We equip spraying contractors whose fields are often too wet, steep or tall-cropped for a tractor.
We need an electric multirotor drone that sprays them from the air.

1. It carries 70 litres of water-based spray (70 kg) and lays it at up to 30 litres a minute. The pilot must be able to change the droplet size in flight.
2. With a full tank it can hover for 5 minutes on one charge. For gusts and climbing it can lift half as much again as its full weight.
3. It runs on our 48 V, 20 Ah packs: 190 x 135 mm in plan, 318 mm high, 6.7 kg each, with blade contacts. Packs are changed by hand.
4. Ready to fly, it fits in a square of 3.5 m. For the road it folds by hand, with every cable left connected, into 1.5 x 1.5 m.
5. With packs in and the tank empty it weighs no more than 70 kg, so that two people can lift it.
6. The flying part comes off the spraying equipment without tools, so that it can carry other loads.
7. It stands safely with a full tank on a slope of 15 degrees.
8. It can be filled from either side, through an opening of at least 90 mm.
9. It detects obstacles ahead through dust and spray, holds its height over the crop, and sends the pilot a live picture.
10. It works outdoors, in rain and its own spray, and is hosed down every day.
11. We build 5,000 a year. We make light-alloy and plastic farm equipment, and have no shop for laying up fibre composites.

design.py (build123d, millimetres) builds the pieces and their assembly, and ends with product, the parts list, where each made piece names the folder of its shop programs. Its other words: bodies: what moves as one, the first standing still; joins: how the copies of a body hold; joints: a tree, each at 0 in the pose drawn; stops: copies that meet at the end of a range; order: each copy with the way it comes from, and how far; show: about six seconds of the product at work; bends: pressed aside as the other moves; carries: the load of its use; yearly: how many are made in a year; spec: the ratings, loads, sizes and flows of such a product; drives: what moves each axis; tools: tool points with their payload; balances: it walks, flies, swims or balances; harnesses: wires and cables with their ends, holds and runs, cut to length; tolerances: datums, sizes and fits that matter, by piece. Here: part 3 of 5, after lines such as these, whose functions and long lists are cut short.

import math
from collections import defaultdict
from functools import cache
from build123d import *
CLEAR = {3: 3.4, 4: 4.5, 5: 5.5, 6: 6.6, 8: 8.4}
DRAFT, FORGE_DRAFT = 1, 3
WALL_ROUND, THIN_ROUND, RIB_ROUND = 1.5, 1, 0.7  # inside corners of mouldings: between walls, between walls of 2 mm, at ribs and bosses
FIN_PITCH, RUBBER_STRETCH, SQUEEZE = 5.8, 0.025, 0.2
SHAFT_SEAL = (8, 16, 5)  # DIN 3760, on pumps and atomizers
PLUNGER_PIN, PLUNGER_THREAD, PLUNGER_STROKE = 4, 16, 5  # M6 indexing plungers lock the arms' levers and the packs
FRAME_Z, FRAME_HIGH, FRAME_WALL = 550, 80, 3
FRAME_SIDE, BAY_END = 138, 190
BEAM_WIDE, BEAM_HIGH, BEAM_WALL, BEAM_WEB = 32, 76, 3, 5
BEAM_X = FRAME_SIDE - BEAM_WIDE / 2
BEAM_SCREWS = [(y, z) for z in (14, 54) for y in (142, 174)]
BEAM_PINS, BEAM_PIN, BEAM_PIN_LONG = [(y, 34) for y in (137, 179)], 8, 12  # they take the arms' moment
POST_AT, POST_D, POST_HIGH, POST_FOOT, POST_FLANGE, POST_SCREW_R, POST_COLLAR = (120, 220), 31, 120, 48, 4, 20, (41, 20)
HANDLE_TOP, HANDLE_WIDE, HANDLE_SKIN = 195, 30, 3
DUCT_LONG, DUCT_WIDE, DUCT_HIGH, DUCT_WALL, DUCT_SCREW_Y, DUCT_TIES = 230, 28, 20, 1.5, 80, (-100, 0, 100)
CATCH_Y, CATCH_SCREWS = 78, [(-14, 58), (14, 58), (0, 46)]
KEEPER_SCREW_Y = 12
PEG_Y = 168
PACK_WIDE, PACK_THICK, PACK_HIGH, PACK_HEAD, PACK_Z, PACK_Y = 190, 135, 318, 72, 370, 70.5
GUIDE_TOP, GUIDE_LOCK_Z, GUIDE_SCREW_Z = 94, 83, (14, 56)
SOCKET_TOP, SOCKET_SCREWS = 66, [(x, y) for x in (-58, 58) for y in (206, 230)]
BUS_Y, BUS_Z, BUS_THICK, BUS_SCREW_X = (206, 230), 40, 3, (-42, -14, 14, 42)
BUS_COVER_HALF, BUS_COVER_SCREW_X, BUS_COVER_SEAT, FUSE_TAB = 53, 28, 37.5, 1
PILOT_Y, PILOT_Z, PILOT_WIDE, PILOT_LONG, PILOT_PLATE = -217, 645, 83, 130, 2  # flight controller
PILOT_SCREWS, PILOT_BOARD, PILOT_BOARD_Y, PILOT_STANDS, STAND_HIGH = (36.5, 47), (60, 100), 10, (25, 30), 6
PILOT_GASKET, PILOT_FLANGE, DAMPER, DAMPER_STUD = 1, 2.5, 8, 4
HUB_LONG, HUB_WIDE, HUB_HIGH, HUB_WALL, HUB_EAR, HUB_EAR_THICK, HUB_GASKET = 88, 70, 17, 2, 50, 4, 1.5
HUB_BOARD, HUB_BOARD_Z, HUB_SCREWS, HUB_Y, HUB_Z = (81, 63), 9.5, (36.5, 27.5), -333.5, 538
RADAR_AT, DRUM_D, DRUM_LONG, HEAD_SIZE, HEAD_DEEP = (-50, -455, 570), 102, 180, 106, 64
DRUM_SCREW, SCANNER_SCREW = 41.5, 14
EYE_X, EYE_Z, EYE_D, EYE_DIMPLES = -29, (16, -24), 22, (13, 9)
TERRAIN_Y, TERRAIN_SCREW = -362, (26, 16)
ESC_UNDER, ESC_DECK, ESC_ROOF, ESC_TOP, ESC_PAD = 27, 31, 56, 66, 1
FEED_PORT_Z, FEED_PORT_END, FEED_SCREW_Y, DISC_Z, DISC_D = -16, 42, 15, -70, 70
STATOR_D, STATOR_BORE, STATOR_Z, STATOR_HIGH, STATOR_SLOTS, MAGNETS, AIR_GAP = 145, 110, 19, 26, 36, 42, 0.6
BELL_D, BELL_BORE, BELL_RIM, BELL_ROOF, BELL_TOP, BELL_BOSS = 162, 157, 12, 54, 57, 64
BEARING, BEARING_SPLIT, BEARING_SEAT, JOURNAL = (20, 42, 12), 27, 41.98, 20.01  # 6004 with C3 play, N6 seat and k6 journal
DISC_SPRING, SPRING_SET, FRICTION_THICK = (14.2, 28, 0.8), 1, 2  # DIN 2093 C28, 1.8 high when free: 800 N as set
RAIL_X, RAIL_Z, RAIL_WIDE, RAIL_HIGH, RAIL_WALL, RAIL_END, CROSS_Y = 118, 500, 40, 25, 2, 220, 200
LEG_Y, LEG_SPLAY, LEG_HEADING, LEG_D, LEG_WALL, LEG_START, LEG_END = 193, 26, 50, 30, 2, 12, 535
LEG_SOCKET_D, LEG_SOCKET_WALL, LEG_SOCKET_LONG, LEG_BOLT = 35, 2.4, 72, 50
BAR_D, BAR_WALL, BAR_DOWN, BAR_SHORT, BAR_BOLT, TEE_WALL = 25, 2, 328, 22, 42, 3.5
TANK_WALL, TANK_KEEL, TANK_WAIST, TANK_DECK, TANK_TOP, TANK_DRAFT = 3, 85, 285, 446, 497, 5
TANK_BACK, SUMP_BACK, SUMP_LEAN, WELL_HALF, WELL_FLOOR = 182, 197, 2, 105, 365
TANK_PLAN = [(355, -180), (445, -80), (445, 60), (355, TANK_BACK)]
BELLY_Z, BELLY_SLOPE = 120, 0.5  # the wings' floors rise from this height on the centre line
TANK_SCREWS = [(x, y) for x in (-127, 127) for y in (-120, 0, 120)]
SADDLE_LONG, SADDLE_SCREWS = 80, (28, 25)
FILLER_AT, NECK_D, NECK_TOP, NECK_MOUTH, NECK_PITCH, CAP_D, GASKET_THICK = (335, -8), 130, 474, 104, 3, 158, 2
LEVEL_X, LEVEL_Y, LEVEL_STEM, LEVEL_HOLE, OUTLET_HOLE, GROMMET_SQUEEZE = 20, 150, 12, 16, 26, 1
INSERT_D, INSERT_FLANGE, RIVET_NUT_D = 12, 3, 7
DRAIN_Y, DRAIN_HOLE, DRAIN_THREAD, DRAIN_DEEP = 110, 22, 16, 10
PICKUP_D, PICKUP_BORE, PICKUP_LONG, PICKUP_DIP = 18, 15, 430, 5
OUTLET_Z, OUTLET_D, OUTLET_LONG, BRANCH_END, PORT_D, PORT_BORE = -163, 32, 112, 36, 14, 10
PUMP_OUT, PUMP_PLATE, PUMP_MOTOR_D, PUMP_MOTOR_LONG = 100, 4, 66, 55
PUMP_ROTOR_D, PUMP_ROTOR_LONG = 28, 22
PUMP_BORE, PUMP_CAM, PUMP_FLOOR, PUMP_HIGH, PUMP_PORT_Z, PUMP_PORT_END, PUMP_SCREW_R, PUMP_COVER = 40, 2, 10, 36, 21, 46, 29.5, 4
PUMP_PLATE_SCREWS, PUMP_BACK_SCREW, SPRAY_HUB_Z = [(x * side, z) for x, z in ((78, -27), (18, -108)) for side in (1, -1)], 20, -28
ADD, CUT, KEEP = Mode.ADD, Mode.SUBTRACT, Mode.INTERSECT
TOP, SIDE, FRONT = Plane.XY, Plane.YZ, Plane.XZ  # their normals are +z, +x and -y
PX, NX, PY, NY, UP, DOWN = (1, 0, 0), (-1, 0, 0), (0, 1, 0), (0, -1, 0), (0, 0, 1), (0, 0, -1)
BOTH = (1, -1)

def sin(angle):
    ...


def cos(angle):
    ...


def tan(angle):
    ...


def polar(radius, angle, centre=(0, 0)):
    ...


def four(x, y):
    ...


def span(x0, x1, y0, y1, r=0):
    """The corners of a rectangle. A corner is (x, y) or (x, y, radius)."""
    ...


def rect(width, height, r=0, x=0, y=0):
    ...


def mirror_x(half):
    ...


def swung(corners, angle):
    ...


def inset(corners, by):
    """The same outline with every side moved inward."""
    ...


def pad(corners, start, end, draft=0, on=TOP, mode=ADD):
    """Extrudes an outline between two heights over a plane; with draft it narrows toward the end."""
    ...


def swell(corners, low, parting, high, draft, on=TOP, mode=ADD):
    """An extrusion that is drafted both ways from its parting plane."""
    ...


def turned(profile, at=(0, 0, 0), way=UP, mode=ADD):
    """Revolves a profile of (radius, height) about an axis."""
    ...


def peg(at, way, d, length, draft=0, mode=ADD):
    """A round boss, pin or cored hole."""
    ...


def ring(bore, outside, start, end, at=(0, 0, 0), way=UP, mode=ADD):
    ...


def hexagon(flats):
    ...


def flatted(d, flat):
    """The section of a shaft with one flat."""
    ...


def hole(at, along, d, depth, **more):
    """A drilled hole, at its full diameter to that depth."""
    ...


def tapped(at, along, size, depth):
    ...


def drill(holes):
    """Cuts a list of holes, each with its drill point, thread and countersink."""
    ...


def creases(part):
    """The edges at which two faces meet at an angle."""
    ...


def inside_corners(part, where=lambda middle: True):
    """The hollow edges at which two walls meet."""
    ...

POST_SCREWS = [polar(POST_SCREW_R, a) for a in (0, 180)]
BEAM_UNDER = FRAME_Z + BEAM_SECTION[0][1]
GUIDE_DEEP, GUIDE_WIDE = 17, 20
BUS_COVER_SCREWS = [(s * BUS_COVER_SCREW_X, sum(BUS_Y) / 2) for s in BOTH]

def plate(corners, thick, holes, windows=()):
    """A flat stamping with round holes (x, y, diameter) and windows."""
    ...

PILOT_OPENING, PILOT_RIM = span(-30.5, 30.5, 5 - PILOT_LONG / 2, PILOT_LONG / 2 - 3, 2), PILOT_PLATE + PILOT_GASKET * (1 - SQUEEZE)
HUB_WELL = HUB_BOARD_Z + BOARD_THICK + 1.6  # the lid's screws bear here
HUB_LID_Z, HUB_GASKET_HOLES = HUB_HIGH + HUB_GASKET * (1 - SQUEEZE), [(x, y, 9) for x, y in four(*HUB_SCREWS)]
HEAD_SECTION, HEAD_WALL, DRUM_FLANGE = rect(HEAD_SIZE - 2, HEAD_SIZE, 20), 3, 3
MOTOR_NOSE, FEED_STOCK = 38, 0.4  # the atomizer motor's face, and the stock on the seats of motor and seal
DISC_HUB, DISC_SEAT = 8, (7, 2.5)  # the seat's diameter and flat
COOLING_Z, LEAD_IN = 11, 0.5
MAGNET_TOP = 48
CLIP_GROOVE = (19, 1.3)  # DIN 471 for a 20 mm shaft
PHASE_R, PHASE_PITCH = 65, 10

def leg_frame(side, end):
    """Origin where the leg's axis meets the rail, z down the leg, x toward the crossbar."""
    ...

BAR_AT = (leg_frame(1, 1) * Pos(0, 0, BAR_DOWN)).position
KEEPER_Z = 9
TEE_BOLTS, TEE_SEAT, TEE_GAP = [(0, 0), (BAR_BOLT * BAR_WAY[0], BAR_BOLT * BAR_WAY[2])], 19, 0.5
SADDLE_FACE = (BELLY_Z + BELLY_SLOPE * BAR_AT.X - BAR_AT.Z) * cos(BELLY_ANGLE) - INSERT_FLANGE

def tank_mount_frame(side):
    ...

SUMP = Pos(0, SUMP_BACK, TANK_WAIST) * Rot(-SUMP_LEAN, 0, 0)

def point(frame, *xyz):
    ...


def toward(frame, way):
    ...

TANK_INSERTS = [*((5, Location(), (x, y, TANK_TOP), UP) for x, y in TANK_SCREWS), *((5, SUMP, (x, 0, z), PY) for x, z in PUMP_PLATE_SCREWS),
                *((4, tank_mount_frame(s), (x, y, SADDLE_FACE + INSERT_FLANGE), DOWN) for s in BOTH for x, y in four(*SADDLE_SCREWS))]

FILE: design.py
TANK_HOLES = [*(hole(point(frame, *at), toward(frame, -Vector(way)), INSERT_D, 6) for _, frame, at, way in TANK_INSERTS), hole((0, DRAIN_Y, TANK_KEEL), UP, DRAIN_HOLE, 6),
              hole(point(SUMP, 0, 0, OUTLET_Z), toward(SUMP, NY), OUTLET_HOLE, 6), hole((LEVEL_X, LEVEL_Y, WELL_FLOOR), DOWN, LEVEL_HOLE, 6)]


@cache
def tank_skin(wall):
    """The tank's outside, or with a wall its room: two shallow wings over a deep sump, and a well for the packs. It takes 70 litres up to the necks."""
    with BuildPart() as wings:
        swell(inset(mirror_x(TANK_PLAN), wall), 60, TANK_WAIST, 520, TANK_DRAFT)
        belly = [(x, BELLY_Z + BELLY_SLOPE * x) for x in (40, 470)]
        pad(inset(mirror_x([*belly, (470, TANK_DECK), (238, TANK_DECK, 14), (203, TANK_TOP)]), wall), -300, 300, on=FRONT, mode=KEEP)
        fillet(creases(wings.part), 16 - wall)
    with BuildPart() as sump:
        pad(inset(mirror_x([(30, TANK_KEEL), (134, 195), (146, TANK_WAIST), (106, 462)]), wall), -300, 400, on=FRONT)
        pad(inset([(-255, 70), (-305, 150), (-338, TANK_WAIST), (-300, 480), (-130, 480), (-130, 330), (SUMP_BACK - 4, 330), (SUMP_BACK, TANK_WAIST),
                   (SUMP_BACK - (TANK_WAIST - 70) * tan(SUMP_LEAN), 70)], wall), -200, 200, on=SIDE, mode=KEEP)
        fillet(creases(sump.part), 18 - wall)
    with BuildPart() as skin:
        add([wings.part, sump.part])
        fillet(creases(skin.part), 5 + wall)
        with BuildPart(mode=CUT) as well:
            pad(inset(span(-WELL_HALF, WELL_HALF, -146, 300), -wall), 520, WELL_FLOOR - wall, 2)
            fillet(well.edges().filter_by(lambda e: e.center().Z < 519), 8 + wall)
        with BuildPart(mode=CUT) as recess:
            pad(inset(span(-50, 50, -400, -316), -wall), 480, TANK_WAIST + 4 - wall, 1.5)
            fillet(recess.edges().filter_by(lambda e: e.center().Z < 479), 5 + wall)
        fillet(creases(skin.part), 6.5 - wall)
    return skin.part


@cache
def make_tank():
    with BuildPart() as tank:
        add(tank_skin(0))
        add(tank_skin(TANK_WALL), mode=CUT)
        for side in BOTH:
            peg((side * FILLER_AT[0], FILLER_AT[1], TANK_DECK), DOWN, NECK_D, 6, mode=CUT)
        drill(TANK_HOLES)
    return tank.part


NECK_HIGH, NECK_FLANGE, NECK_THREAD = NECK_TOP - TANK_DECK, 3, 20.4
CAP_SKIRT, CAP_TOP, CAP_RELIEF, GASKET, GASKET_SEAT, GASKET_SET = 22, 3, 5, (113, 125), 0.5, 0.3


@cache
def make_filler_neck(blank=False):
    """It is spin-welded into the tank's deck; z = 0 is its top."""
    r, flange = NECK_D / 2, NECK_FLANGE - NECK_HIGH
    side = [(r + 0.4, 0), (r + 0.8, flange)] if blank else [(r - 1, 0), (r, -1), (r, flange)]
    with BuildPart() as neck:
        turned([(NECK_MOUTH / 2, 0), *side, (r + 7, flange), (r + 7.05, -NECK_HIGH), (r - 0.1, -NECK_HIGH), (r - 0.5, -NECK_HIGH - TANK_WALL),
                (r - 3.2, -NECK_HIGH - TANK_WALL), (r - 4.2, -3.5, 1.5), (NECK_MOUTH / 2 + 0.1, -3.5)])
    return neck.part


def threaded_bore(r, mouth, floor, pitch, relief, blank):
    """A cap's bore from its floor to its mouth: as moulded, or with relief and thread."""
    if blank:
        return [(r - 0.55 * pitch - 0.5, floor), (r - 0.55 * pitch - 0.25, mouth)]
    return [(r + 0.2, floor), (r + 0.2, floor - relief), (r, floor - relief), (r, mouth)]


@cache
def make_filler_cap(blank=False):
    """z = 0 lies on the gasket."""
    r = NECK_D / 2
    with BuildPart() as cap:
        turned([(6, 6), (38, 6), (46, 0), (GASKET[1] / 2 + 0.1, 0), (GASKET[1] / 2 + 0.1, -GASKET_SEAT), *threaded_bore(r, -CAP_SKIRT, -GASKET_SEAT, NECK_PITCH, CAP_RELIEF, blank),
                (r + 2.75, -CAP_SKIRT), (r + 3, 0), (CAP_D / 2 - 4, 0), (CAP_D / 2 - 4.5, CAP_TOP, 1.5), (47, CAP_TOP, 4), (39, 6 + CAP_TOP, 4), (6, 6 + CAP_TOP)])
        with BuildPart(mode=Mode.PRIVATE) as grip:
            swell(span(r + 1, CAP_D / 2, -1.7, 1.7, 1.2), 2 - CAP_SKIRT, 0, 2, DRAFT)
        with PolarLocations(0, 24):
            add(grip.part)
    return cap.part


@cache
def make_cap_gasket():
    with BuildPart() as gasket:
        ring(*GASKET, 0, GASKET_THICK)
    return gasket.part


# ---------------------------------------------------------------- pumps

BRANCH_Z = INSERT_FLANGE + PUMP_PLATE + PUMP_MOTOR_LONG + PUMP_PORT_Z
PUMPS_AT = [polar(PUMP_OUT, a, (0, OUTLET_Z)) for a in (45, 135)]
PUMP_SCREWS = [polar(PUMP_SCREW_R, a) for a in range(45, 360, 90)]
PUMP_PLATE_OUTLINE = mirror_x([(35, OUTLET_Z - 25, 14), (35, -128, 8), (72, -128, 14), (104, -98, 18), (92, -12, 10)])
PUMP_PLATE_HOLES = [*((x, z, 6) for x, z in PUMP_PLATE_SCREWS), (0, -78, 30), (0, OUTLET_Z, OUTLET_D + 2)]
STAY_OUT, STAY_LONG, STAY_EAR = 26, 75, 4
STAY_TOP = INSERT_FLANGE + PUMP_PLATE + STAY_LONG
PUMP_BACK_SCREWS = [polar(s * PUMP_BACK_SCREW, a, at) for a, at in zip((45, 135), PUMPS_AT) for s in BOTH]
PUMP_PLATE_DRILLED = [*(hole((x, z, PUMP_PLATE), DOWN, CLEAR[3], PUMP_PLATE + 1, countersink=6.8) for x, z in (*PUMP_BACK_SCREWS, *((s * STAY_OUT, OUTLET_Z) for s in BOTH))),
                      *(tapped((s * HUB_EAR, SPRAY_HUB_Z, 0), UP, 4, PUMP_PLATE + 2) for s in BOTH)]


@cache
def make_pump_plate():
    with BuildPart() as carrier:
        add(plate(PUMP_PLATE_OUTLINE, PUMP_PLATE, PUMP_PLATE_HOLES))
        drill(PUMP_PLATE_DRILLED)
    return carrier.part


FILTER_THREAD, FILTER_PITCH, FILTER_SEAT, FILTER_RELIEF, FILTER_BORE, OUTLET_SPIGOT = 10, 2, 1.5, 3, 26.4, 22
PICKUP = Pos(0, 0, -6) * Rot(0, 0, 45) * Rot(0, 180 + PICKUP_DIP, 0) * Pos(0, 0, -7)  # in the tee's spigot; z runs down to the front of the keel, and x looks at it
PICKUP_SOCKET = [hole(point(PICKUP, 0, 0, 11), toward(PICKUP, DOWN), PICKUP_D, 11)]
PICKUP_HOLES = [hole((PICKUP_D / 2, 0, PICKUP_LONG - 14 * k), NX, 8, 4) for k in range(1, 5)]


@cache
def make_pickup_tube():
    """It draws through its underside, 4 mm over the keel."""
    with BuildPart() as tube:
        ring(PICKUP_BORE, PICKUP_D, 0, PICKUP_LONG)
        drill(PICKUP_HOLES)
    return tube.part


def barb(end, way):
    """The bead at a port's end, behind which the hose is clamped."""
    r = PORT_D / 2
    turned([(r - 1, 0), (r, 0), (r + 0.5, -3.5), (r, -4), (r - 1, -4)], end, way)


@cache
def make_outlet_tee(blank=False):
    """It plugs into the sump, whose wall is at z = 0, and two stays hold it to the pump plate; it takes the filter and feeds both pumps."""
    r, neck = OUTLET_D / 2, OUTLET_LONG - FILTER_THREAD - 2 * FILTER_PITCH
    tip = [(r + 0.35, OUTLET_LONG)] if blank else [(r, neck), (r, OUTLET_LONG - LEAD_IN), (r - LEAD_IN, OUTLET_LONG)]
    with BuildPart() as tee:
        turned([(0, -9), (OUTLET_SPIGOT / 2 - 0.6, -9), (OUTLET_SPIGOT / 2, -6), (OUTLET_SPIGOT / 2 + 0.1, 3), (r - 0.7, 3),
                (r + 0.7, BRANCH_Z), (r + 0.5, neck), *tip, (0, OUTLET_LONG)])
        for way in (PX, PY):
            peg((0, 0, BRANCH_Z), way, PORT_D, BRANCH_END)
            barb(Vector(0, 0, BRANCH_Z) + Vector(way) * BRANCH_END, way)
        swell(swung(rect(2 * STAY_OUT + 11, 11, 5), -45), STAY_TOP, BRANCH_Z, STAY_TOP + STAY_EAR, DRAFT)
        for side in BOTH:
            peg((*polar(side * STAY_OUT, -45), STAY_TOP), UP, 3.6, STAY_EAR, mode=CUT)
        for way in (PX, PY):
            peg((0, 0, BRANCH_Z), way, PORT_BORE - 0.6, BRANCH_END, -DRAFT / 2, CUT)
        peg((0, 0, OUTLET_LONG), DOWN, FILTER_BORE, OUTLET_LONG - 6, 0.6, CUT)
        peg((0, 0, 6), DOWN, PICKUP_BORE + 1, 15, 0.6, CUT)
        if not blank:
            drill(PICKUP_SOCKET)
    return tee.part


@cache
def make_filter_cap(blank=False):
    r = OUTLET_D / 2
    with BuildPart() as cap:
        turned([(0, FILTER_SEAT), *threaded_bore(r, -FILTER_THREAD, FILTER_SEAT, FILTER_PITCH, FILTER_RELIEF, blank), (r + 3, -FILTER_THREAD), (r + 2.7, 4.5, 1.5), (0, 4.5)])
        with BuildPart(mode=Mode.PRIVATE) as grip:
            pad(span(r + 1, r + 5.5, -1.3, 1.3, 1), -FILTER_THREAD, 2.5, DRAFT)
        with PolarLocations(0, 12):
            add(grip.part)
    return cap.part


SUCTION_START, SUCTION_LONG, SUCTION_D, SUCTION_BORE = 19, 54, 19, PORT_D * (1 - RUBBER_STRETCH)


@cache
def make_suction_hose():
    with BuildPart() as hose:
        ring(SUCTION_BORE, SUCTION_D, 0, SUCTION_LONG)
    return hose.part


PUMP_MIDDLE = (0, -PUMP_CAM / 2, 0)
PUMP_PORTS = [hole((s * PUMP_PORT_END, 0, PUMP_PORT_Z), (-s, 0, 0), PORT_BORE - 0.5, 28) for s in BOTH]


def pump_chamber():
    """The cam on the +y side folds the vanes between outlet and inlet: 6.2 cm3 a turn, 15 litres a minute after slip."""
    with BuildPart() as chamber:
        for y, r, mode in ((0, PUMP_BORE / 2 + 0.1, ADD), (-PUMP_CAM - 0.5, PUMP_BORE / 2 + 0.6, KEEP)):
            turned([(0, PUMP_HIGH), (r, PUMP_HIGH), (r - (PUMP_HIGH - PUMP_FLOOR) * tan(DRAFT / 2), PUMP_FLOOR, RIB_ROUND), (0, PUMP_FLOOR)], (0, y, 0), mode=mode)
    return chamber.part


@cache
def make_pump_casing(blank=False):
    """z = 0 lies on the motor."""
    r = PUMP_BORE / 2 + 3.2
    with BuildPart() as casing:
        turned([(0, 0), (r - 0.3, 0), (r, PUMP_PORT_Z), (r - 0.15, PUMP_HIGH), (0, PUMP_HIGH)], PUMP_MIDDLE)
        for angle, (x, y) in zip(range(45, 360, 90), PUMP_SCREWS):
            swell(swung(span(r - 2, PUMP_SCREW_R, -1.4, 1.4), angle), 0, PUMP_PORT_Z, PUMP_HIGH, 0.6)
            turned([(0, 0), (4, 0), (4.25, PUMP_PORT_Z), (4.1, PUMP_HIGH), (0, PUMP_HIGH)], (x, y, 0))
        fillet(inside_corners(casing.part), RIB_ROUND)
        peg((-PUMP_PORT_END, 0, PUMP_PORT_Z), PX, PORT_D, 2 * PUMP_PORT_END)
        fillet(inside_corners(casing.part), WALL_ROUND)
        barb((-PUMP_PORT_END, 0, PUMP_PORT_Z), NX)
        for x, y in PUMP_SCREWS:
            turned([(0, 0), (2.45, 0), (2.25, PUMP_PORT_Z), (2.36, PUMP_HIGH), (0, PUMP_HIGH)], (x, y, 0), mode=CUT)
        add(pump_chamber(), mode=CUT)
        turned([(11.5, 0), (r - 3, 0), (r - 3.2, PUMP_FLOOR - 3, WALL_ROUND), (11.7, PUMP_FLOOR - 3, WALL_ROUND)], PUMP_MIDDLE, mode=CUT)
        peg((0, 0, 0), UP, SHAFT_SEAL[1], PUMP_FLOOR - 3, mode=CUT)
        peg((0, 0, 0), UP, SHAFT_SEAL[0] + 0.6, PUMP_FLOOR, mode=CUT)
        for side in BOTH:
            peg((side * PUMP_PORT_END, 0, PUMP_PORT_Z), (-side, 0, 0), PORT_BORE, 24, DRAFT / 2, CUT)
        if not blank:
            drill(PUMP_PORTS)
    return casing.part


PUMP_RING = (42, 1.5)


@cache
def make_pump_cover():
    with BuildPart() as cover:
        pad(rect(53, 53, 7), 0, PUMP_COVER, 3)
        ring(PUMP_RING[0] - 0.6, PUMP_RING[0] + 3.6, 0, 1.2, PUMP_MIDDLE, mode=CUT)
        for x, y in PUMP_SCREWS:
            peg((x, y, 0), UP, 4.7, PUMP_COVER, DRAFT, CUT)
    return cover.part


PUMP_SHAFT_FLAT, VANES, VANE_TIP, VANE_PRESS, IMPELLER_HUB = 3, 6, 5.4, 0.3, 13
IMPELLER_HIGH = PUMP_HIGH - PUMP_FLOOR - 0.1
HUB_SECTION, HUB_ENDS = [(*p, 0.8) for p in hexagon(IMPELLER_HUB)], (3.5, 22.5)
HUB_PLAY = 0.1  # the hub slides on the motor's shaft
HUB_BORE = (SHAFT_SEAL[0] + HUB_PLAY, PUMP_SHAFT_FLAT + HUB_PLAY / 2)


@cache
def make_impeller_hub():
    """It leads the torque from the shaft's flat into the rubber. The impeller floats between floor and cover, and is changed by hand."""
    with BuildPart() as core:
        pad(HUB_SECTION, *HUB_ENDS)
        extrude(flatted(*HUB_BORE), IMPELLER_HIGH, mode=CUT)
    return core.part


@cache
def make_pump_impeller():
    """Its vanes are drawn free; the bore and the cam bend them."""
    with BuildPart() as impeller:
        with BuildSketch():
            Circle(9.5)
            with PolarLocations(PUMP_BORE / 4 + 2, VANES):
                Rectangle(PUMP_BORE / 4, 3.6)
            with PolarLocations((PUMP_BORE - VANE_TIP) / 2 + VANE_PRESS, VANES):
                Circle(VANE_TIP / 2)
        extrude(amount=IMPELLER_HIGH)
        pad(HUB_SECTION, 0, IMPELLER_HIGH, mode=CUT)
    return impeller.part


# ---------------------------------------------------------------- standard parts and bought units

CAP_HEAD = {3: (5.5, 2.5), 4: (7, 3), 5: (8.5, 4), 6: (10, 5), 8: (13, 6)}  # ISO 4762: head, key
LOCKNUT = {4: (7, 3.2, 5), 5: (8, 4.7, 6.2), 8: (13, 6.8, 9.2)}  # ISO 10511: flats, hexagon, overall
WASHER = (4.3, 9, 0.8)  # ISO 7089 for M4


def screw(d, length, head, key):
    top = max(p[1] for p in head)
    with BuildPart() as part:
        turned([(0, -length), (0.38 * d, -length), (d / 2, 0.12 * d - length), *head, (0, top)])
        pad(hexagon(key), top, top - 0.55 * key, mode=CUT)
    return part.part


def make_cap_screw(d, length):
    head, key = CAP_HEAD[d]
    return screw(d, length, [(d / 2, 0), (head / 2, 0), (head / 2, 0.9 * d), (0.45 * head, d)], key)


def make_button_screw(d, length):
    return screw(d, length, [(d / 2, 0), (0.95 * d, 0), (0.86 * d, 0.22 * d), (0.42 * d, 0.55 * d)], 0.625 * d)


def make_countersunk_screw(d, length):
    return screw(d, length, [(d / 2, -0.62 * d), (1.12 * d, 0)], round(0.6 * d))


def make_tapping_screw(length):
    with BuildPart() as part:
        turned([(0, -length), (0.3, -length), (1.45, 2.3 - length), (1.45, 0), (2.75, 0), (2.75, 1.4), (1.8, 2.4), (0, 2.4)])
        for angle in (0, 90):
            pad(swung(rect(3, 0.6), angle), 2.4, 1.1, mode=CUT)
    return part.part


def make_shoulder_screw(d, shoulder, thread, head, high):
    r = d / 2 - 0.02
    return screw(d - 2, shoulder + thread, [(d / 2 - 1, -shoulder), (r, -shoulder), (r, 0), (head / 2, 0), (head / 2, high - 0.8), (head / 2 - 0.8, high)], d / 2)


def make_set_screw(d, length):
    return screw(d, length, [(d / 2, 0)], d / 2)


def make_locknut(d):
    flats, high, overall = LOCKNUT[d]
    with BuildPart() as nut:
        pad(hexagon(flats), 0, high)
        peg((0, 0, high), UP, 0.94 * flats, overall - high, 15)
        peg((0, 0, 0), UP, d, overall, mode=CUT)
    return nut.part


def round_part(profile):
    with BuildPart() as part:
        turned(profile)
    return part.part


def make_ring(bore, outside, high):
    """Seals, washers, sleeves and clamps."""
    return round_part(span(bore / 2, outside / 2, 0, high))


def make_disc_spring():
    bore, outside, thick = DISC_SPRING
    return round_part([(bore / 2, SPRING_SET - thick), (outside / 2, 0), (outside / 2, thick), (bore / 2, SPRING_SET)])


def make_bearing_ring(bore, outside):
    return round_part(span(bore / 2, outside / 2, 0, BEARING[2], 0.6))


def make_grooved_pin(d, length, grooved):
    r, start, end = d / 2, (length - grooved) / 2, (length + grooved) / 2
    return round_part([(0, 0), (r - 0.6, 0), (r, 0.6), (r, start), (r + 0.04, start + 1), (r + 0.04, end - 1), (r, end), (r, length - 0.6), (r - 0.6, length), (0, length)])


def make_bush(sizes):
    (bore, seat, flange, thick, long), oversize = sizes, 0.04
    outside = seat + oversize
    return round_part([(bore / 2, thick), (flange / 2, thick), (flange / 2, 0), (outside / 2, 0), (outside / 2, thick - long + 0.5), (outside / 2 - 0.3, thick - long), (bore / 2, thick - long)])


def make_grommet(seat, bore, long, brim=1.5, high=2):
    """Its bead snaps behind the wall."""
    r = seat / 2
    return round_part([(bore / 2, -long - 1.5), (r - 0.2, -long - 1.5), (r + 0.7, -long), (r, -long), (r, 0), (r + brim, 0), (r + brim, high, 0.6), (bore / 2, high, 1)])


def make_tank_insert(size):
    """It is closed toward the liquid, and its flange is welded onto the wall."""
    r = INSERT_D / 2
    return round_part([(0, -10), (r, -10, 1), (r, 0), (r + 5, 0), (r + 5, INSERT_FLANGE), (size / 2, INSERT_FLANGE), (size / 2, -7), (0, -7)])


def make_drain_fitting():
    r, bore = DRAIN_HOLE / 2, DRAIN_THREAD / 2
    return round_part([(bore, -TANK_WALL), (r, -TANK_WALL), (r, 0), (r + 7, 0), (r + 7, 3), (r + 2, 3), (r + 2, DRAIN_DEEP), (bore, DRAIN_DEEP)])


def make_drain_plug():
    with BuildPart() as plug:
        turned([(0, -12), (DRAIN_THREAD / 2, -12), (DRAIN_THREAD / 2, 0), (13, 0), (13, 3), (0, 3)])
        pad(rect(24, 5, 2), 3, 10)
    return plug.part


def make_pickup_plug():
    r = PICKUP_BORE / 2 + 0.04
    return round_part([(0, -8), (r - 0.6, -8), (r, -7), (r, 0), (PICKUP_D / 2, 0), (PICKUP_D / 2, 2, 1), (0, 2)])


STAY_THREADS = [(3, (0, 0, 0), 9), (3, (0, 0, STAY_LONG), -9)]


def make_outlet_stay():
    with BuildPart() as stay:
        pad(hexagon(6), 0, STAY_LONG)
        cut_threads(STAY_THREADS)
    return stay.part


def make_rivet_nut():
    r = RIVET_NUT_D / 2
    return round_part([(2.5, -9), (r, -9), (r, -RAIL_WALL - 1.4), (r + 1.2, -RAIL_WALL - 1.2), (r + 1.2, -RAIL_WALL), (r, -RAIL_WALL), (r, -0.5), (r + 0.5, 0), (2.5, 0)])


def make_plunger():
    """z = 0 is the seat of its hexagon; its spring is not drawn."""
    r = PLUNGER_PIN / 2 + 0.03
    with BuildPart() as body:
        pad(hexagon(8), -4, 0)
        peg((0, 0, 0), UP, 6, PLUNGER_THREAD)
        turned([(0, -4), (r, -4), (r, 4), (r + 0.35, 4), (r + 0.35, 6 + PLUNGER_STROKE), (r, 6 + PLUNGER_STROKE), (r, PLUNGER_THREAD), (0, PLUNGER_THREAD)], mode=CUT)
    return body.part


def make_plunger_pin():
    r, collar, tip = PLUNGER_PIN / 2, 4 + PLUNGER_STROKE, PLUNGER_THREAD + PLUNGER_STROKE
    return round_part([(0, -16), (6, -16, 1.5), (6, -12), (3.5, -10), (3.5, -4), (r, -4), (r, collar), (r + 0.35, collar), (r + 0.35, collar + 2), (r, collar + 2), (r, tip, 1.2), (0, tip)])


def make_heat_set_insert(d, long):
    return round_part(span(d / 2, d / 2 + 0.5, -long, 0))


def make_damper():
    """Four of them carry the flight controller's 0.25 kg at 22 Hz, well below the blades' 70 Hz."""
    r = DAMPER / 2
    return round_part([(0, -DAMPER_STUD), (1.5, -DAMPER_STUD), (1.5, 0), (r, 0), (r, DAMPER), (1.5, DAMPER), (1.5, DAMPER - DAMPER_STUD), (0, DAMPER - DAMPER_STUD)])


def make_o_ring(bore, cord):
    with BuildPart() as seal:
        Torus((bore + cord) / 2, cord / 2)
    return seal.part


def make_circlip():
    with BuildPart() as clip:
        ring(CLIP_GROOVE[0], 25, 0, 1.2)
        pad(span(0, 14, -1, 1), 0, 1.2, mode=CUT)
    return clip.part


def make_stator():
    with BuildPart() as stator:
        with BuildSketch(TOP.offset(STATOR_Z)):
            Circle(STATOR_D / 2)
            Circle(STATOR_BORE / 2, mode=CUT)
            with PolarLocations(STATOR_D / 2 - 6, STATOR_SLOTS, 180 / STATOR_SLOTS):
                Rectangle(14, 2.5, mode=CUT)
        extrude(amount=STATOR_HIGH)
        peg((0, 0, STATOR_Z), UP, STATOR_BORE + 0.8, 1, 45, CUT)
        with BuildSketch(TOP.offset(STATOR_Z - 4)):
            with PolarLocations(PHASE_R, STATOR_SLOTS):
                Rectangle(10, 9.8)
        extrude(amount=STATOR_HIGH + 8)
    return stator.part


def make_magnet_ring():
    inner = STATOR_D / 2 + AIR_GAP
    with BuildPart() as rotor:
        ring(2 * inner + 5.4, BELL_BORE - 0.06, STATOR_Z - 3, MAGNET_TOP)
        with BuildSketch(TOP.offset(STATOR_Z)):
            with PolarLocations(inner + 1.5, MAGNETS):
                Rectangle(3, 9)
        extrude(amount=STATOR_HIGH)
    return rotor.part


SMALL_MOTORS = {"pump": (PUMP_MOTOR_D, PUMP_MOTOR_LONG, SHAFT_SEAL[0]), "atomizer": (48, 70, SHAFT_SEAL[0]), "scanner": (48, 50, 10)}  # case, length, shaft
MOTOR_THREADS = {
    "pump": [*((4, (x, y, PUMP_MOTOR_LONG), -11) for x, y in PUMP_SCREWS), *((3, (s * PUMP_BACK_SCREW, 0, 0), 7) for s in BOTH)],
    "atomizer": [(3, (0, s * FEED_SCREW_Y, SMALL_MOTORS["atomizer"][1]), -7) for s in BOTH],
    "scanner": [(3, (x, y, 0), 7) for x, y in four(SCANNER_SCREW, SCANNER_SCREW)]}


def cut_threads(threads):
    for d, at, depth in threads:
        peg(at, (0, 0, depth), d, abs(depth), mode=CUT)


def make_motor_case(kind):
    """z = 0 is its back; the shaft leaves at the top."""
    d, long, shaft = SMALL_MOTORS[kind]
    with BuildPart() as case:
        turned([(0, 0), (d / 2, 0, 1.5), (d / 2, 14), (d / 2 - 2, 16), (d / 2 - 2, long - 16), (d / 2, long - 14), (d / 2, long),
                (shaft / 2 + 0.03, long), (shaft / 2 + 0.03, 10), (0, 10)])
        if kind == "atomizer":  # its nose stands in the feed head's spigot
            ring(MOTOR_NOSE, d + 1, long - 12.5, long, mode=CUT)
        if kind == "pump":
            peg((0, 0, (long - PUMP_ROTOR_LONG) / 2 - 0.05), UP, PUMP_ROTOR_D + 1, PUMP_ROTOR_LONG + 0.1, mode=CUT)
        cut_threads(MOTOR_THREADS[kind])
    return case.part


def make_pump_shaft():
    """With its rotor, which the motor locates both ways."""
    with BuildPart() as shaft:
        peg((0, 0, 10.05), UP, SHAFT_SEAL[0], PUMP_MOTOR_LONG + PUMP_HIGH - 12)
        peg((0, 0, (PUMP_MOTOR_LONG - PUMP_ROTOR_LONG) / 2), UP, PUMP_ROTOR_D, PUMP_ROTOR_LONG)
        pad(span(PUMP_SHAFT_FLAT, 6, -5, 5), PUMP_MOTOR_LONG + PUMP_FLOOR, 100, mode=CUT)
        chamfer(shaft.faces().sort_by(Axis.Z)[-1].edges(), LEAD_IN)
    return shaft.part


def make_atomizer_shaft():
    seat = SMALL_MOTORS["atomizer"][1] - DISC_Z
    with BuildPart() as shaft:
        peg((0, 0, 10.05), UP, SHAFT_SEAL[0], seat - 10.05)
        extrude(Pos(0, 0, seat) * flatted(*DISC_SEAT), DISC_HUB - 0.5)
        peg((0, 0, seat), UP, 4, DISC_HUB + 7)
    return shaft.part


def make_radar_antenna():
    with BuildPart() as antenna:
        peg((0, 0, 10.05), UP, SMALL_MOTORS["scanner"][2], 60)
        peg((0, 0, 62), UP, 40, 8)
        pad(rect(84, 14, 4), 68, HEAD_DEEP + DRUM_LONG - 16)
    return antenna.part


def make_eye(dome):
    """The lamp and the fisheye camera."""
    return round_part([(0, -14), (EYE_D / 2, -14), (EYE_D / 2, 0), (13, 0), (13, 3, 1), (8, 3), (8, 1.5), (dome, 1.5), (dome, 2 + 0.7 * dome, 0.65 * dome), (0, 2 + 0.7 * dome)])


ANTENNA_STUD = 8


def make_antenna():
    return round_part([(0, -ANTENNA_STUD), (5, -ANTENNA_STUD), (5, 0), (11, 0), (11, 12), (10, 14), (10, 100, 3), (0, 100)])


TERRAIN_THREADS = [(3, (x, y, 0), -7) for x, y in four(*TERRAIN_SCREW)]


def make_terrain_radar():
    with BuildPart() as radar:
        pad(rect(88, 56, 8), 0, -26, 6)
        cut_threads(TERRAIN_THREADS)
    return radar.part


SOCKET_THREADS = [(5, (x, y, BUS_Z + BUS_THICK), 9) for x in BUS_SCREW_X for y in BUS_Y] + [(3, (x, y, BUS_Z + BUS_THICK), 7) for x, y in BUS_COVER_SCREWS]
SOCKET_EAR = 5


def make_battery_socket():
    with BuildPart() as socket:
        pad(span(-36, 36, 120, 196, 3), BUS_Z + BUS_THICK, SOCKET_TOP - 2)  # the pack's head stays clear of the tongue
        pad(span(-52, 52, 195.5, 240, 3), BUS_Z + BUS_THICK, SOCKET_TOP)
        pad(span(-64, 64, 199, 237, 3), SOCKET_TOP - SOCKET_EAR, SOCKET_TOP)
        with Locations((0, 129, SOCKET_TOP + 6)), GridLocations(10, 0, 6, 1):
            Box(2, 12, 16)
        cut_threads([*SOCKET_THREADS, *((CLEAR[4], (x, y, SOCKET_TOP), -SOCKET_EAR) for x, y in SOCKET_SCREWS)])
    return socket.part


FUSE_LEAD = (-BUS_SCREW_X[2], 6, -12)


def make_hub_fuse():
    """Its tab lies under a screw of the plus bar, at z = 0."""
    with BuildPart() as fuse:
        pad(span(-9, 5.5, -5.5, 5.5, 2), 0, -FUSE_TAB)
        pad(rect(13, 12, 2, FUSE_LEAD[0]), 0, -18)
        peg((0, 0, 0), DOWN, CLEAR[5], FUSE_TAB, mode=CUT)
    return fuse.part


PACK_PLAN, PACK_CASE, PACK_BUMPER = rect(PACK_WIDE, PACK_THICK, 10), PACK_HIGH - PACK_HEAD, 45
GROOVE_FLOOR, GROOVE_HALF = FRAME_SIDE - BEAM_WIDE - GUIDE_DEEP - 0.3, GUIDE_WIDE / 2 + 0.3


def cut_pack_grooves():
    """A ramp at the foot of each pushes the plunger back, and a hole takes it when the pack is home."""
    for side in BOTH:
        floor, roof = side * GROOVE_FLOOR, FRAME_Z + GUIDE_TOP - PACK_Z
        pad([(floor - side * PLUNGER_STROKE, 0), (floor, 20), (floor, roof), (side * PACK_WIDE, roof), (side * PACK_WIDE, 0)], -GROOVE_HALF, GROOVE_HALF, on=FRONT, mode=CUT)
        peg((floor, 0, FRAME_Z + GUIDE_LOCK_Z - PACK_Z), (-side, 0, 0), PLUNGER_PIN + 1, 6, mode=CUT)


def make_battery_case():
    with BuildPart() as case:
        pad(PACK_PLAN, 0, PACK_BUMPER)
        pad(mirror_x([(66, 0), (66, 28), (78, PACK_BUMPER)]), -70, 70, on=FRONT, mode=CUT)
        pad(inset(PACK_PLAN, 2), 0, PACK_CASE)
        pad(span(-40, 40, 45, 70), 0, PACK_CASE, mode=CUT)
        cut_pack_grooves()
        with BuildSketch(FRONT.offset(PACK_THICK / 2)):
            with Locations(*((x, 115) for x in (-42, 0, 42))), GridLocations(9, 30, 4, 7):
                Rectangle(3.5, 22)
        extrude(amount=-5, mode=CUT)
    return case.part


def make_battery_head():
    with BuildPart() as head:
        pad(PACK_PLAN, PACK_CASE, PACK_HIGH)
        pad(mirror_x([(96, PACK_CASE), (96, PACK_HIGH - 36), (66, PACK_HIGH, 10)]), -70, 70, on=FRONT, mode=KEEP)
        cut_pack_grooves()
        for side in BOTH:
            pad(span(-54, 54, side * 13, side * 54, 8), PACK_HIGH, PACK_HIGH - 42, mode=CUT)
        pad(span(-46, 46, PACK_HIGH - 42, PACK_HIGH - 14, 6), -20, 20, on=FRONT, mode=CUT)
        with Locations((0, 129 - PACK_Y, PACK_CASE + 7)), GridLocations(10, 0, 6, 1):
            Box(2, 13, 18, mode=CUT)
    return head.part


CATCH_PLATE, CATCH_BAIL_Z = 2.5, -24.5

def make_payload_latch():
    """An over-centre latch, shut; x = 0 lies on the side beam."""
    with BuildPart() as latch:
        pad(span(-21, 21, 30, 66, 3), 0, CATCH_PLATE, on=SIDE)
        for side in BOTH:
            pad([(1, 33), (14, 33, 4), (14, 80, 1), (10, 80, 1), (1, 62)], side * 19, side * 21, on=FRONT)
        pad(span(-20, 20, 66, 79), 12, 14, on=SIDE)
        with BuildLine(SIDE.offset(8)) as bail:
            FilletPolyline((-20, 52), (-28, 52), (-28, CATCH_BAIL_Z), (28, CATCH_BAIL_Z), (28, 52), (20, 52), radius=5)
        with BuildSketch(Plane((8, -20, 52), z_dir=NY)):
            Circle(2.5)
        sweep(path=bail.line)
        for y, z in CATCH_SCREWS:
            peg((0, y, z), PX, CLEAR[5], CATCH_PLATE, mode=CUT)
    return latch.part


def make_latch_keeper():
    under, lip = RAIL_Z - FRAME_Z + 2, CATCH_BAIL_Z + 2.5
    with BuildPart() as keeper:
        pad([(0, under), (CATCH_PLATE, under), (CATCH_PLATE, lip, 1), (11, lip, 1), (11, lip - 2.5), (14, lip - 2.5), (14, lip + 4, 3), (0, lip + 4, 3)], -20, 20, on=FRONT)
        for side in BOTH:
            peg((0, side * KEEPER_SCREW_Y, RAIL_Z + KEEPER_Z - FRAME_Z), PX, CLEAR[5], CATCH_PLATE, mode=CUT)
    return keeper.part


def make_thermal_pad():
    return plate(span(2, 74, -24, 24), ESC_PAD / (1 - SQUEEZE), [])


def make_filler_strainer():
    r = NECK_MOUTH / 2
    return round_part([(0, -70), (r - 12, -70, 5), (r - 0.5, 0), (r + 3.5, 0), (r + 3.5, 1.5), (r - 1.5, 1.5), (r - 13, -69, 4), (0, -69)])


def make_cap_vent():
    return round_part([(0, -CAP_TOP - 2), (5.6, -CAP_TOP - 2), (6.8, -CAP_TOP), (6, -CAP_TOP), (6, 0), (10, 0), (9, 4, 2), (0, 4)])


def make_outlet_strainer():
    return round_part([(11, -70), (12.4, -70), (12.4, -66), (11.6, -66), (11.6, -4), (12.9, -4), (12.9, 0), (13.45, 0), (13.45, FILTER_SEAT), (11, FILTER_SEAT)])


LEVEL_HEAD = 16


def make_level_sensor():
    end = TANK_KEEL + 15 - WELL_FLOOR
    return round_part([(0, end), (4, end), (4, -10), (LEVEL_STEM / 2, -8), (LEVEL_STEM / 2, 0), (9.5, 0), (9.5, LEVEL_HEAD, 2), (0, LEVEL_HEAD)])


VALVE_START, VALVE_LONG, BARB_BORE = 34, 50, 6


def make_check_valve():
    r, stop = PORT_D / 2, PUMP_PORT_END - VALVE_START
    return round_part([(r, 0), (10, 0), (10, 10), (14, 13), (14, 30), (6, 36), (6, VALVE_LONG), (BARB_BORE / 2, VALVE_LONG), (4.5, stop), (r, stop)])


ELBOW_X, ELBOW_TOP = -FEED_PORT_END - 8, FEED_PORT_Z + 22


def make_hose_elbow():
    with BuildPart() as elbow:
        peg((-31, 0, FEED_PORT_Z), NX, 18, 28)
        peg((ELBOW_X, 0, FEED_PORT_Z), UP, 12, ELBOW_TOP - FEED_PORT_Z)
        peg((-31, 0, FEED_PORT_Z), NX, 12.86, FEED_PORT_END - 31, DRAFT / 2, CUT)
        peg((-31, 0, FEED_PORT_Z), NX, 10, 25, mode=CUT)
        peg((ELBOW_X, 0, FEED_PORT_Z), UP, BARB_BORE, 30, mode=CUT)
    return elbow.part


# ---------------------------------------------------------------- where everything sits, in the order of assembly

HOME, OVER = Location(), Rot(180, 0, 0)
PLACES, BODIES = defaultdict(list), defaultdict(list, frame=[])
JOINS, JOINTS, STOPS, BENDS, DRIVES = [], [], [], [], []


def facing(at, way):
    return Plane(at, z_dir=way).location


def place(piece, at, body="frame"):
    PLACES[piece].append(at)
    BODIES[body].append(f"{piece}-{len(PLACES[piece])}")
    return BODIES[body][-1]


def put(steps, copies, frame, way, travel):
    steps.append({"put": copies, "from": toward(frame, way), "travel": travel} if steps else {"put": copies})
    return copies


def fit(steps, piece, frame, way=UP, travel=60, body="frame", to=None, by=None):
    """Places a copy, brings it in along a way of its own frame, and joins it to another."""
    copy, = put(steps, [place(piece, frame, body)], frame, way, travel)
    if to:
        JOINS.append([copy, to, by])
    return copy


def fasten(steps, piece, frame, spots, way, body="frame", travel=30):
    """Screws, nuts or inserts whose heads look along the way."""
    return put(steps, [place(piece, frame * facing(spot, way), body) for spot in spots], frame, way, travel)


def bring(steps, name, group, frame, way, travel):
    steps += [{"group": name, "steps": group}, {"put": ["@" + name], "from": toward(frame, way), "travel": travel}]


def hinge(name, on, moves, frame, axis, **more):
    JOINTS.append({"name": name, "type": "hinge", "on": on, "moves": moves, "at": point(frame, 0, 0, 0), "axis": toward(frame, axis), **more})


def slide(name, frame, axis, travel, **more):
    JOINTS.append({"name": name, "type": "slide", "on": "frame", "moves": name, "at": point(frame, 0, 0, 0), "axis": toward(frame, axis), "range": [0, travel], **more})


def plunger(steps, name, frame):
    """Its pin springs out along the frame's z."""
    pair = put(steps, [place("Plunger", frame), place("Plunger pin", frame, name)], frame, DOWN, 25)
    slide(name, frame, DOWN, PLUNGER_STROKE, holds_by=pair)
    STOPS.extend({"joint": name, "at": at, "between": pair} for at in (0, PLUNGER_STROKE))


def small_drive(steps, name, pieces, frame, way, travel, on, rated, rpm):
    """A bought motor whose shaft turns about the frame's z."""
    pair = put(steps, [place(pieces[0], frame, on), place(pieces[1], frame, name)], frame, way, travel)
    hinge(name, on, name, frame * Pos(0, 0, 30), UP)
    DRIVES.append({"joint": name, "by": pair, "rated": rated, "peak": 2 * rated, "speed": 6 * rpm})
    return pair


def hub(steps, name, frame, screws):
    group = []
    fit(group, "Hub box", frame)
    fit(group, f"{name} board", frame * Pos(0, 0, HUB_BOARD_Z))
    fit(group, f"{name} gasket", frame * Pos(0, 0, HUB_LID_Z - HUB_GASKET))
    fit(group, f"{name} lid", frame)
    fasten(group, "Tapping screw 2.9x9.5", frame, [(x, y, HUB_WELL) for x, y in four(*HUB_SCREWS)], UP)
    bring(steps, name.lower(), group, frame, UP, 160)
    fasten(steps, screws, frame, [(s * HUB_EAR, 0, HUB_EAR_THICK) for s in BOTH], UP)


PUMP_FRAMES = {name: SUMP * Plane((x, INSERT_FLANGE + PUMP_PLATE, z), (cos(a), 0, sin(a)), PY).location
               for name, a, (x, z) in zip(("left pump", "right pump"), (45, 135), PUMPS_AT)}
SPRAY_HUB = SUMP * Plane((0, INSERT_FLANGE + PUMP_PLATE, SPRAY_HUB_Z), NX, PY).location
OUTLET = SUMP * Plane((0, 0, OUTLET_Z), (cos(135), 0, sin(135)), PY).location
CATCHES = [Rot(0, 0, 90 - 90 * side) * Pos(FRAME_SIDE, end * CATCH_Y, FRAME_Z) for side, end in four(1, 1)]


def pump(name, back):
    group, head, face = [], [], back * Pos(0, 0, PUMP_MOTOR_LONG)
    small_drive(group, name, ("Pump motor", "Pump motor shaft"), back, UP, 60, "frame", 0.35, 3000)
    casing = fit(head, "Pump casing", face)
    fit(head, "Shaft seal", face * Pos(0, 0, PUMP_FLOOR - 3 - SHAFT_SEAL[2]), DOWN, 20, to=casing, by="press")
    fit(head, "Check valve", face * facing((VALVE_START, 0, PUMP_PORT_Z), PX), UP, 30, to=casing, by="press")  # its grip ring bites the port
    bring(group, f"{name} head", head, face, UP, 50)
    wheel, at = [], face * Pos(0, 0, (PUMP_FLOOR + PUMP_HIGH - IMPELLER_HIGH) / 2)
    core = fit(wheel, "Impeller hub", at, body=name)
    fit(wheel, "Pump impeller", at, body=name, to=core, by="glue")
    bring(group, f"{name} impeller", wheel, face, UP, 60)
    fit(group, "Pump O-ring", face * Pos(PUMP_MIDDLE) * Pos(0, 0, PUMP_HIGH + 0.6))
    fit(group, "Pump cover", face * Pos(0, 0, PUMP_HIGH))
    fasten(group, "Screw M4x50, nylon patch", face, [(x, y, PUMP_HIGH + PUMP_COVER) for x, y in PUMP_SCREWS], UP, travel=60)
    return group


def pump_unit(steps):
    group = []
    tee = fit(group, "Outlet tee", OUTLET, to="Outlet grommet-1", by="press")
    for name, back in PUMP_FRAMES.items():
        frame = back * facing((SUCTION_START - PUMP_OUT, 0, PUMP_MOTOR_LONG + PUMP_PORT_Z), PX)
        hose = fit(group, "Suction hose", frame, to=tee, by="press")
        for z in (5, SUCTION_LONG - 12):
            fit(group, "Hose clamp", frame * Pos(0, 0, z), to=hose, by="crimp")
        bring(group, name, pump(name, back), frame, UP, 60)
        JOINS.append([hose, f"Pump casing-{len(PLACES['Pump casing'])}", "press"])
    fit(group, "Pump plate", SUMP * FRONT.offset(-INSERT_FLANGE - PUMP_PLATE).location)
    for back in PUMP_FRAMES.values():
        fasten(group, "Countersunk screw M3x8, nylon patch", back, [(s * PUMP_BACK_SCREW, 0, -PUMP_PLATE) for s in BOTH], DOWN)
    for side in BOTH:
        stay = SUMP * Plane((side * STAY_OUT, INSERT_FLANGE + PUMP_PLATE, OUTLET_Z), DOWN, PY).location
        fit(group, "Outlet stay", stay, PX, 40)
        fasten(group, "Countersunk screw M3x8, nylon patch", stay, [(0, 0, -PUMP_PLATE)], DOWN)
        fasten(group, "Screw M3x10, nylon patch", stay, [(0, 0, STAY_LONG + STAY_EAR)], UP)
    pickup = fit(group, "Pickup tube", OUTLET * PICKUP, to=tee, by="weld")
    fit(group, "Pickup plug", OUTLET * PICKUP * Pos(0, 0, PICKUP_LONG), to=pickup, by="press")
    hub(group, "Payload hub", SPRAY_HUB, "Button screw M4x8, nylon patch")
    steps += [{"group": "pump unit", "steps": group}, {"put": ["@pump unit"], "path": [toward(OUTLET, (0, 0, 13)), toward(OUTLET * PICKUP, (0, 0, -PICKUP_LONG - 20))]}]
    fasten(steps, "Screw M5x10, nylon patch", SUMP, [(x, INSERT_FLANGE + PUMP_PLATE, z) for x, z in PUMP_PLATE_SCREWS], PY)


def spray_module():
    steps = []
    rails = put(steps, [place("Top rail", Rot(0, 0, a) * Pos(RAIL_X, 0, RAIL_Z)) for a in (0, 180)], HOME, UP, 0)
    for end in BOTH:
        cross = fit(steps, "Cross tube", Pos(0, end * CROSS_Y, RAIL_Z))
        JOINS.extend([cross, rail, "weld"] for rail in rails)
    for rail, side in zip(rails, BOTH):
        for end in BOTH:
            fit(steps, "Left leg socket" if side == end else "Right leg socket", leg_frame(side, end), to=rail, by="weld")
            fit(steps, "Locating peg", Pos(side * RAIL_X, end * PEG_Y, RAIL_Z + RAIL_HIGH), to=rail, by="weld")
    for frame in CATCHES:
        for side in BOTH:
            fit(steps, "Rivet nut M5", frame * facing((0, side * KEEPER_SCREW_Y, RAIL_Z + KEEPER_Z - FRAME_Z), PX), UP, 20, to=rails[frame.position.X < 0], by="crimp")  # set by upsetting
        fit(steps, "Latch keeper", frame, PX)
        fasten(steps, "Screw M5x10, nylon patch", frame, [(CATCH_PLATE, s * KEEPER_SCREW_Y, RAIL_Z + KEEPER_Z - FRAME_Z) for s in BOTH], PX)
    for side, end in four(1, 1):
        frame = leg_frame(side, end)
        leg = fit(steps, "Leg", frame, UP, 100)
        fasten(steps, "Screw M4x45", frame, [(0, side * end * LEG_SOCKET_D / 2, LEG_BOLT)], (0, side * end, 0), travel=60)
        fasten(steps, "Locknut M4", frame, [(0, -side * end * LEG_SOCKET_D / 2, LEG_BOLT)], (0, -side * end, 0))
        fit(steps, "Foot", frame * Pos(0, 0, LEG_END), to=leg, by="press")

    group = []
    tank = fit(group, "Tank", HOME)
    for size, frame, at, way in TANK_INSERTS:
        fit(group, f"Tank insert M{size}", frame * facing(at, way), UP, 20, to=tank, by="weld")
    for side in BOTH:
        fit(group, "Filler neck", Pos(side * FILLER_AT[0], FILLER_AT[1], NECK_TOP), to=tank, by="weld")
    drain = facing((0, DRAIN_Y, TANK_KEEL), DOWN)
    fit(group, "Drain fitting", drain, to=tank, by="weld")
    fit(group, "Drain washer", drain * Pos(0, 0, DRAIN_DEEP))
    fit(group, "Drain plug", drain * Pos(0, 0, DRAIN_DEEP + GASKET_THICK - GASKET_SET))
    fit(group, "Outlet grommet", OUTLET, to=tank, by="snap")
    seal = fit(group, "Level grommet", Pos(LEVEL_X, LEVEL_Y, WELL_FLOOR), UP, 160, to=tank, by="snap")
    fit(group, "Level sensor", Pos(LEVEL_X, LEVEL_Y, WELL_FLOOR + 2), UP, 420, to=seal, by="press")
    bring(steps, "tank", group, HOME, DOWN, 520)
    fasten(steps, "Screw M5x10, nylon patch", HOME, [(x, y, RAIL_Z + RAIL_WALL) for x, y in TANK_SCREWS], UP, travel=50)
    pump_unit(steps)
    mouth = OUTLET * Pos(0, 0, OUTLET_LONG)
    fit(steps, "Outlet strainer", mouth, UP, 90)
    fit(steps, "Filter O-ring", mouth * Pos(0, 0, 0.75))
    fit(steps, "Filter cap", mouth)

    for side in BOTH:
        group, frame = [], tank_mount_frame(side)
        mount = fit(group, "Lower tank mount", frame)
        across = Vector(toward(leg_frame(side, 1), PY))
        fit(group, "Crossbar", Plane((side * BAR_AT.X, 0, BAR_AT.Z), across.cross(Vector(PY)), PY).location, UP, 360, to=mount, by="glue")
        bring(steps, f"{'left' if side > 0 else 'right'} crossbar", group, frame, DOWN, 120)
        fasten(steps, "Button screw M4x10, nylon patch", frame, [(x, y, SADDLE_FACE - 3) for x, y in four(*SADDLE_SCREWS)], DOWN)
        for end in BOTH:
            frame = leg_frame(side, end) * Pos(0, 0, BAR_DOWN)
            out = 1 if side * toward(frame, PY)[0] > 0 else -1
            for hand in (-out, out):
                half = place("Left tee half" if hand > 0 else "Right tee half", frame)
                put(steps, [half], frame, (0, hand, 0), 25)
            fasten(steps, "Screw M4x45", frame, [(x, out * TEE_SEAT, z) for x, z in TEE_BOLTS], (0, out, 0), travel=55)
            fasten(steps, "Locknut M4", frame, [(x, -out * TEE_SEAT, z) for x, z in TEE_BOLTS], (0, -out, 0), travel=12)
    for side in BOTH:
        frame = Pos(side * FILLER_AT[0], FILLER_AT[1], NECK_TOP)
        fit(steps, "Filler strainer", frame, UP, 90)
        fit(steps, "Cap gasket", frame)
        cap = fit(steps, "Filler cap", frame * Pos(0, 0, GASKET_THICK - GASKET_SET))
        fit(steps, "Cap vent", frame * Pos(0, 0, GASKET_THICK - GASKET_SET + 6 + CAP_TOP), to=cap, by="snap")
    return steps


BEAM_FRAMES = {"rear": Pos(0, 0, FRAME_Z), "front": Pos(0, 0, FRAME_Z) * Rot(0, 0, 180)}
BEAM_NUMBER = {beam: k for k, beam in enumerate(BEAM_FRAMES, 1)}
HUB_FUSE = BEAM_FRAMES["front"] * Pos(BUS_SCREW_X[2], BUS_Y[0], BUS_Z)


def centre_frame(steps):
    fit(steps, "Crossbeam", BEAM_FRAMES["rear"])
    sides = put(steps, [place("Side beam", frame * Pos(BEAM_X, 0, 0)) for frame in BEAM_FRAMES.values()], HOME, NY, 80)
    fit(steps, "Crossbeam", BEAM_FRAMES["front"], PY, 80)
    for beam, (name, frame) in zip(sides, BEAM_FRAMES.items()):
        for end in BOTH:
            for y, z in BEAM_PINS:
                at = frame * facing((FRAME_SIDE, end * y, z), NX)
                pin = fit(steps, "Frame pin", at, DOWN, 20, to=beam, by="press")
                JOINS.append([pin, f"Crossbeam-{BEAM_NUMBER['rear' if at.position.Y > 0 else 'front']}", "press"])
        fit(steps, "Battery socket", frame, NY, 60)
        fasten(steps, "Screw M4x12, nylon patch", frame, [(x, y, SOCKET_TOP - SOCKET_EAR) for x, y in SOCKET_SCREWS], DOWN, travel=80)
        for y in BUS_Y:
            fit(steps, "Bus bar", frame * Pos(0, y, BUS_Z), DOWN)
        fit(steps, "Handle", frame * Pos(FRAME_SIDE, 0, 0), PX, 80)
        fasten(steps, "Screw M5x14, thread lock", frame, [(FRAME_SIDE + HANDLE_SKIN * (k > 1), s * y, z) for s in BOTH for k, (y, z) in enumerate(BEAM_SCREWS)], PX)
        fit(steps, "Cable duct", frame * Pos(BEAM_X, 0, BEAM_UNDER - FRAME_Z), DOWN)
        fasten(steps, "Button screw M4x8, nylon patch", frame, [(BEAM_X, s * DUCT_SCREW_Y, BEAM_UNDER - FRAME_Z - DUCT_WALL) for s in BOTH], DOWN)
        for side in BOTH:
            guide = frame * Pos(FRAME_SIDE - BEAM_WIDE, side * PACK_Y, 0) * Rot(0, 0, 180)
            fit(steps, "Pack guide", guide, PX)
            fasten(steps, "Button screw M4x8, nylon patch", guide, [(3, 0, z) for z in GUIDE_SCREW_Z], PX)
            if side > 0:
                plunger(steps, f"{name} pack lock", guide * facing((0, 0, GUIDE_LOCK_Z), PX))
            post = frame * Pos(side * POST_AT[0], POST_AT[1], FRAME_HIGH)
            fit(steps, "Antenna", post)
            fit(steps, "Antenna post", post, UP, 130)
            fasten(steps, "Screw M3x8, nylon patch", post, [(x, y, POST_FLANGE) for x, y in POST_SCREWS], UP)


CENTRAL_HUB, FLIGHT_CONTROLLER, SENSOR = Pos(0, HUB_Y, HUB_Z) * Rot(0, 0, 90), Pos(0, PILOT_Y, PILOT_Z), Pos(*RADAR_AT)
PILOT_PCB = FLIGHT_CONTROLLER * Pos(0, PILOT_BOARD_Y, PILOT_PLATE + STAND_HIGH)
PILOT_SEAL = FLIGHT_CONTROLLER * Pos(0, 0, PILOT_RIM) * FRONT.offset(PILOT_LONG / 2 - 2.6).location
SCANNER = SENSOR * SIDE.offset(HEAD_WALL - HEAD_DEEP).location
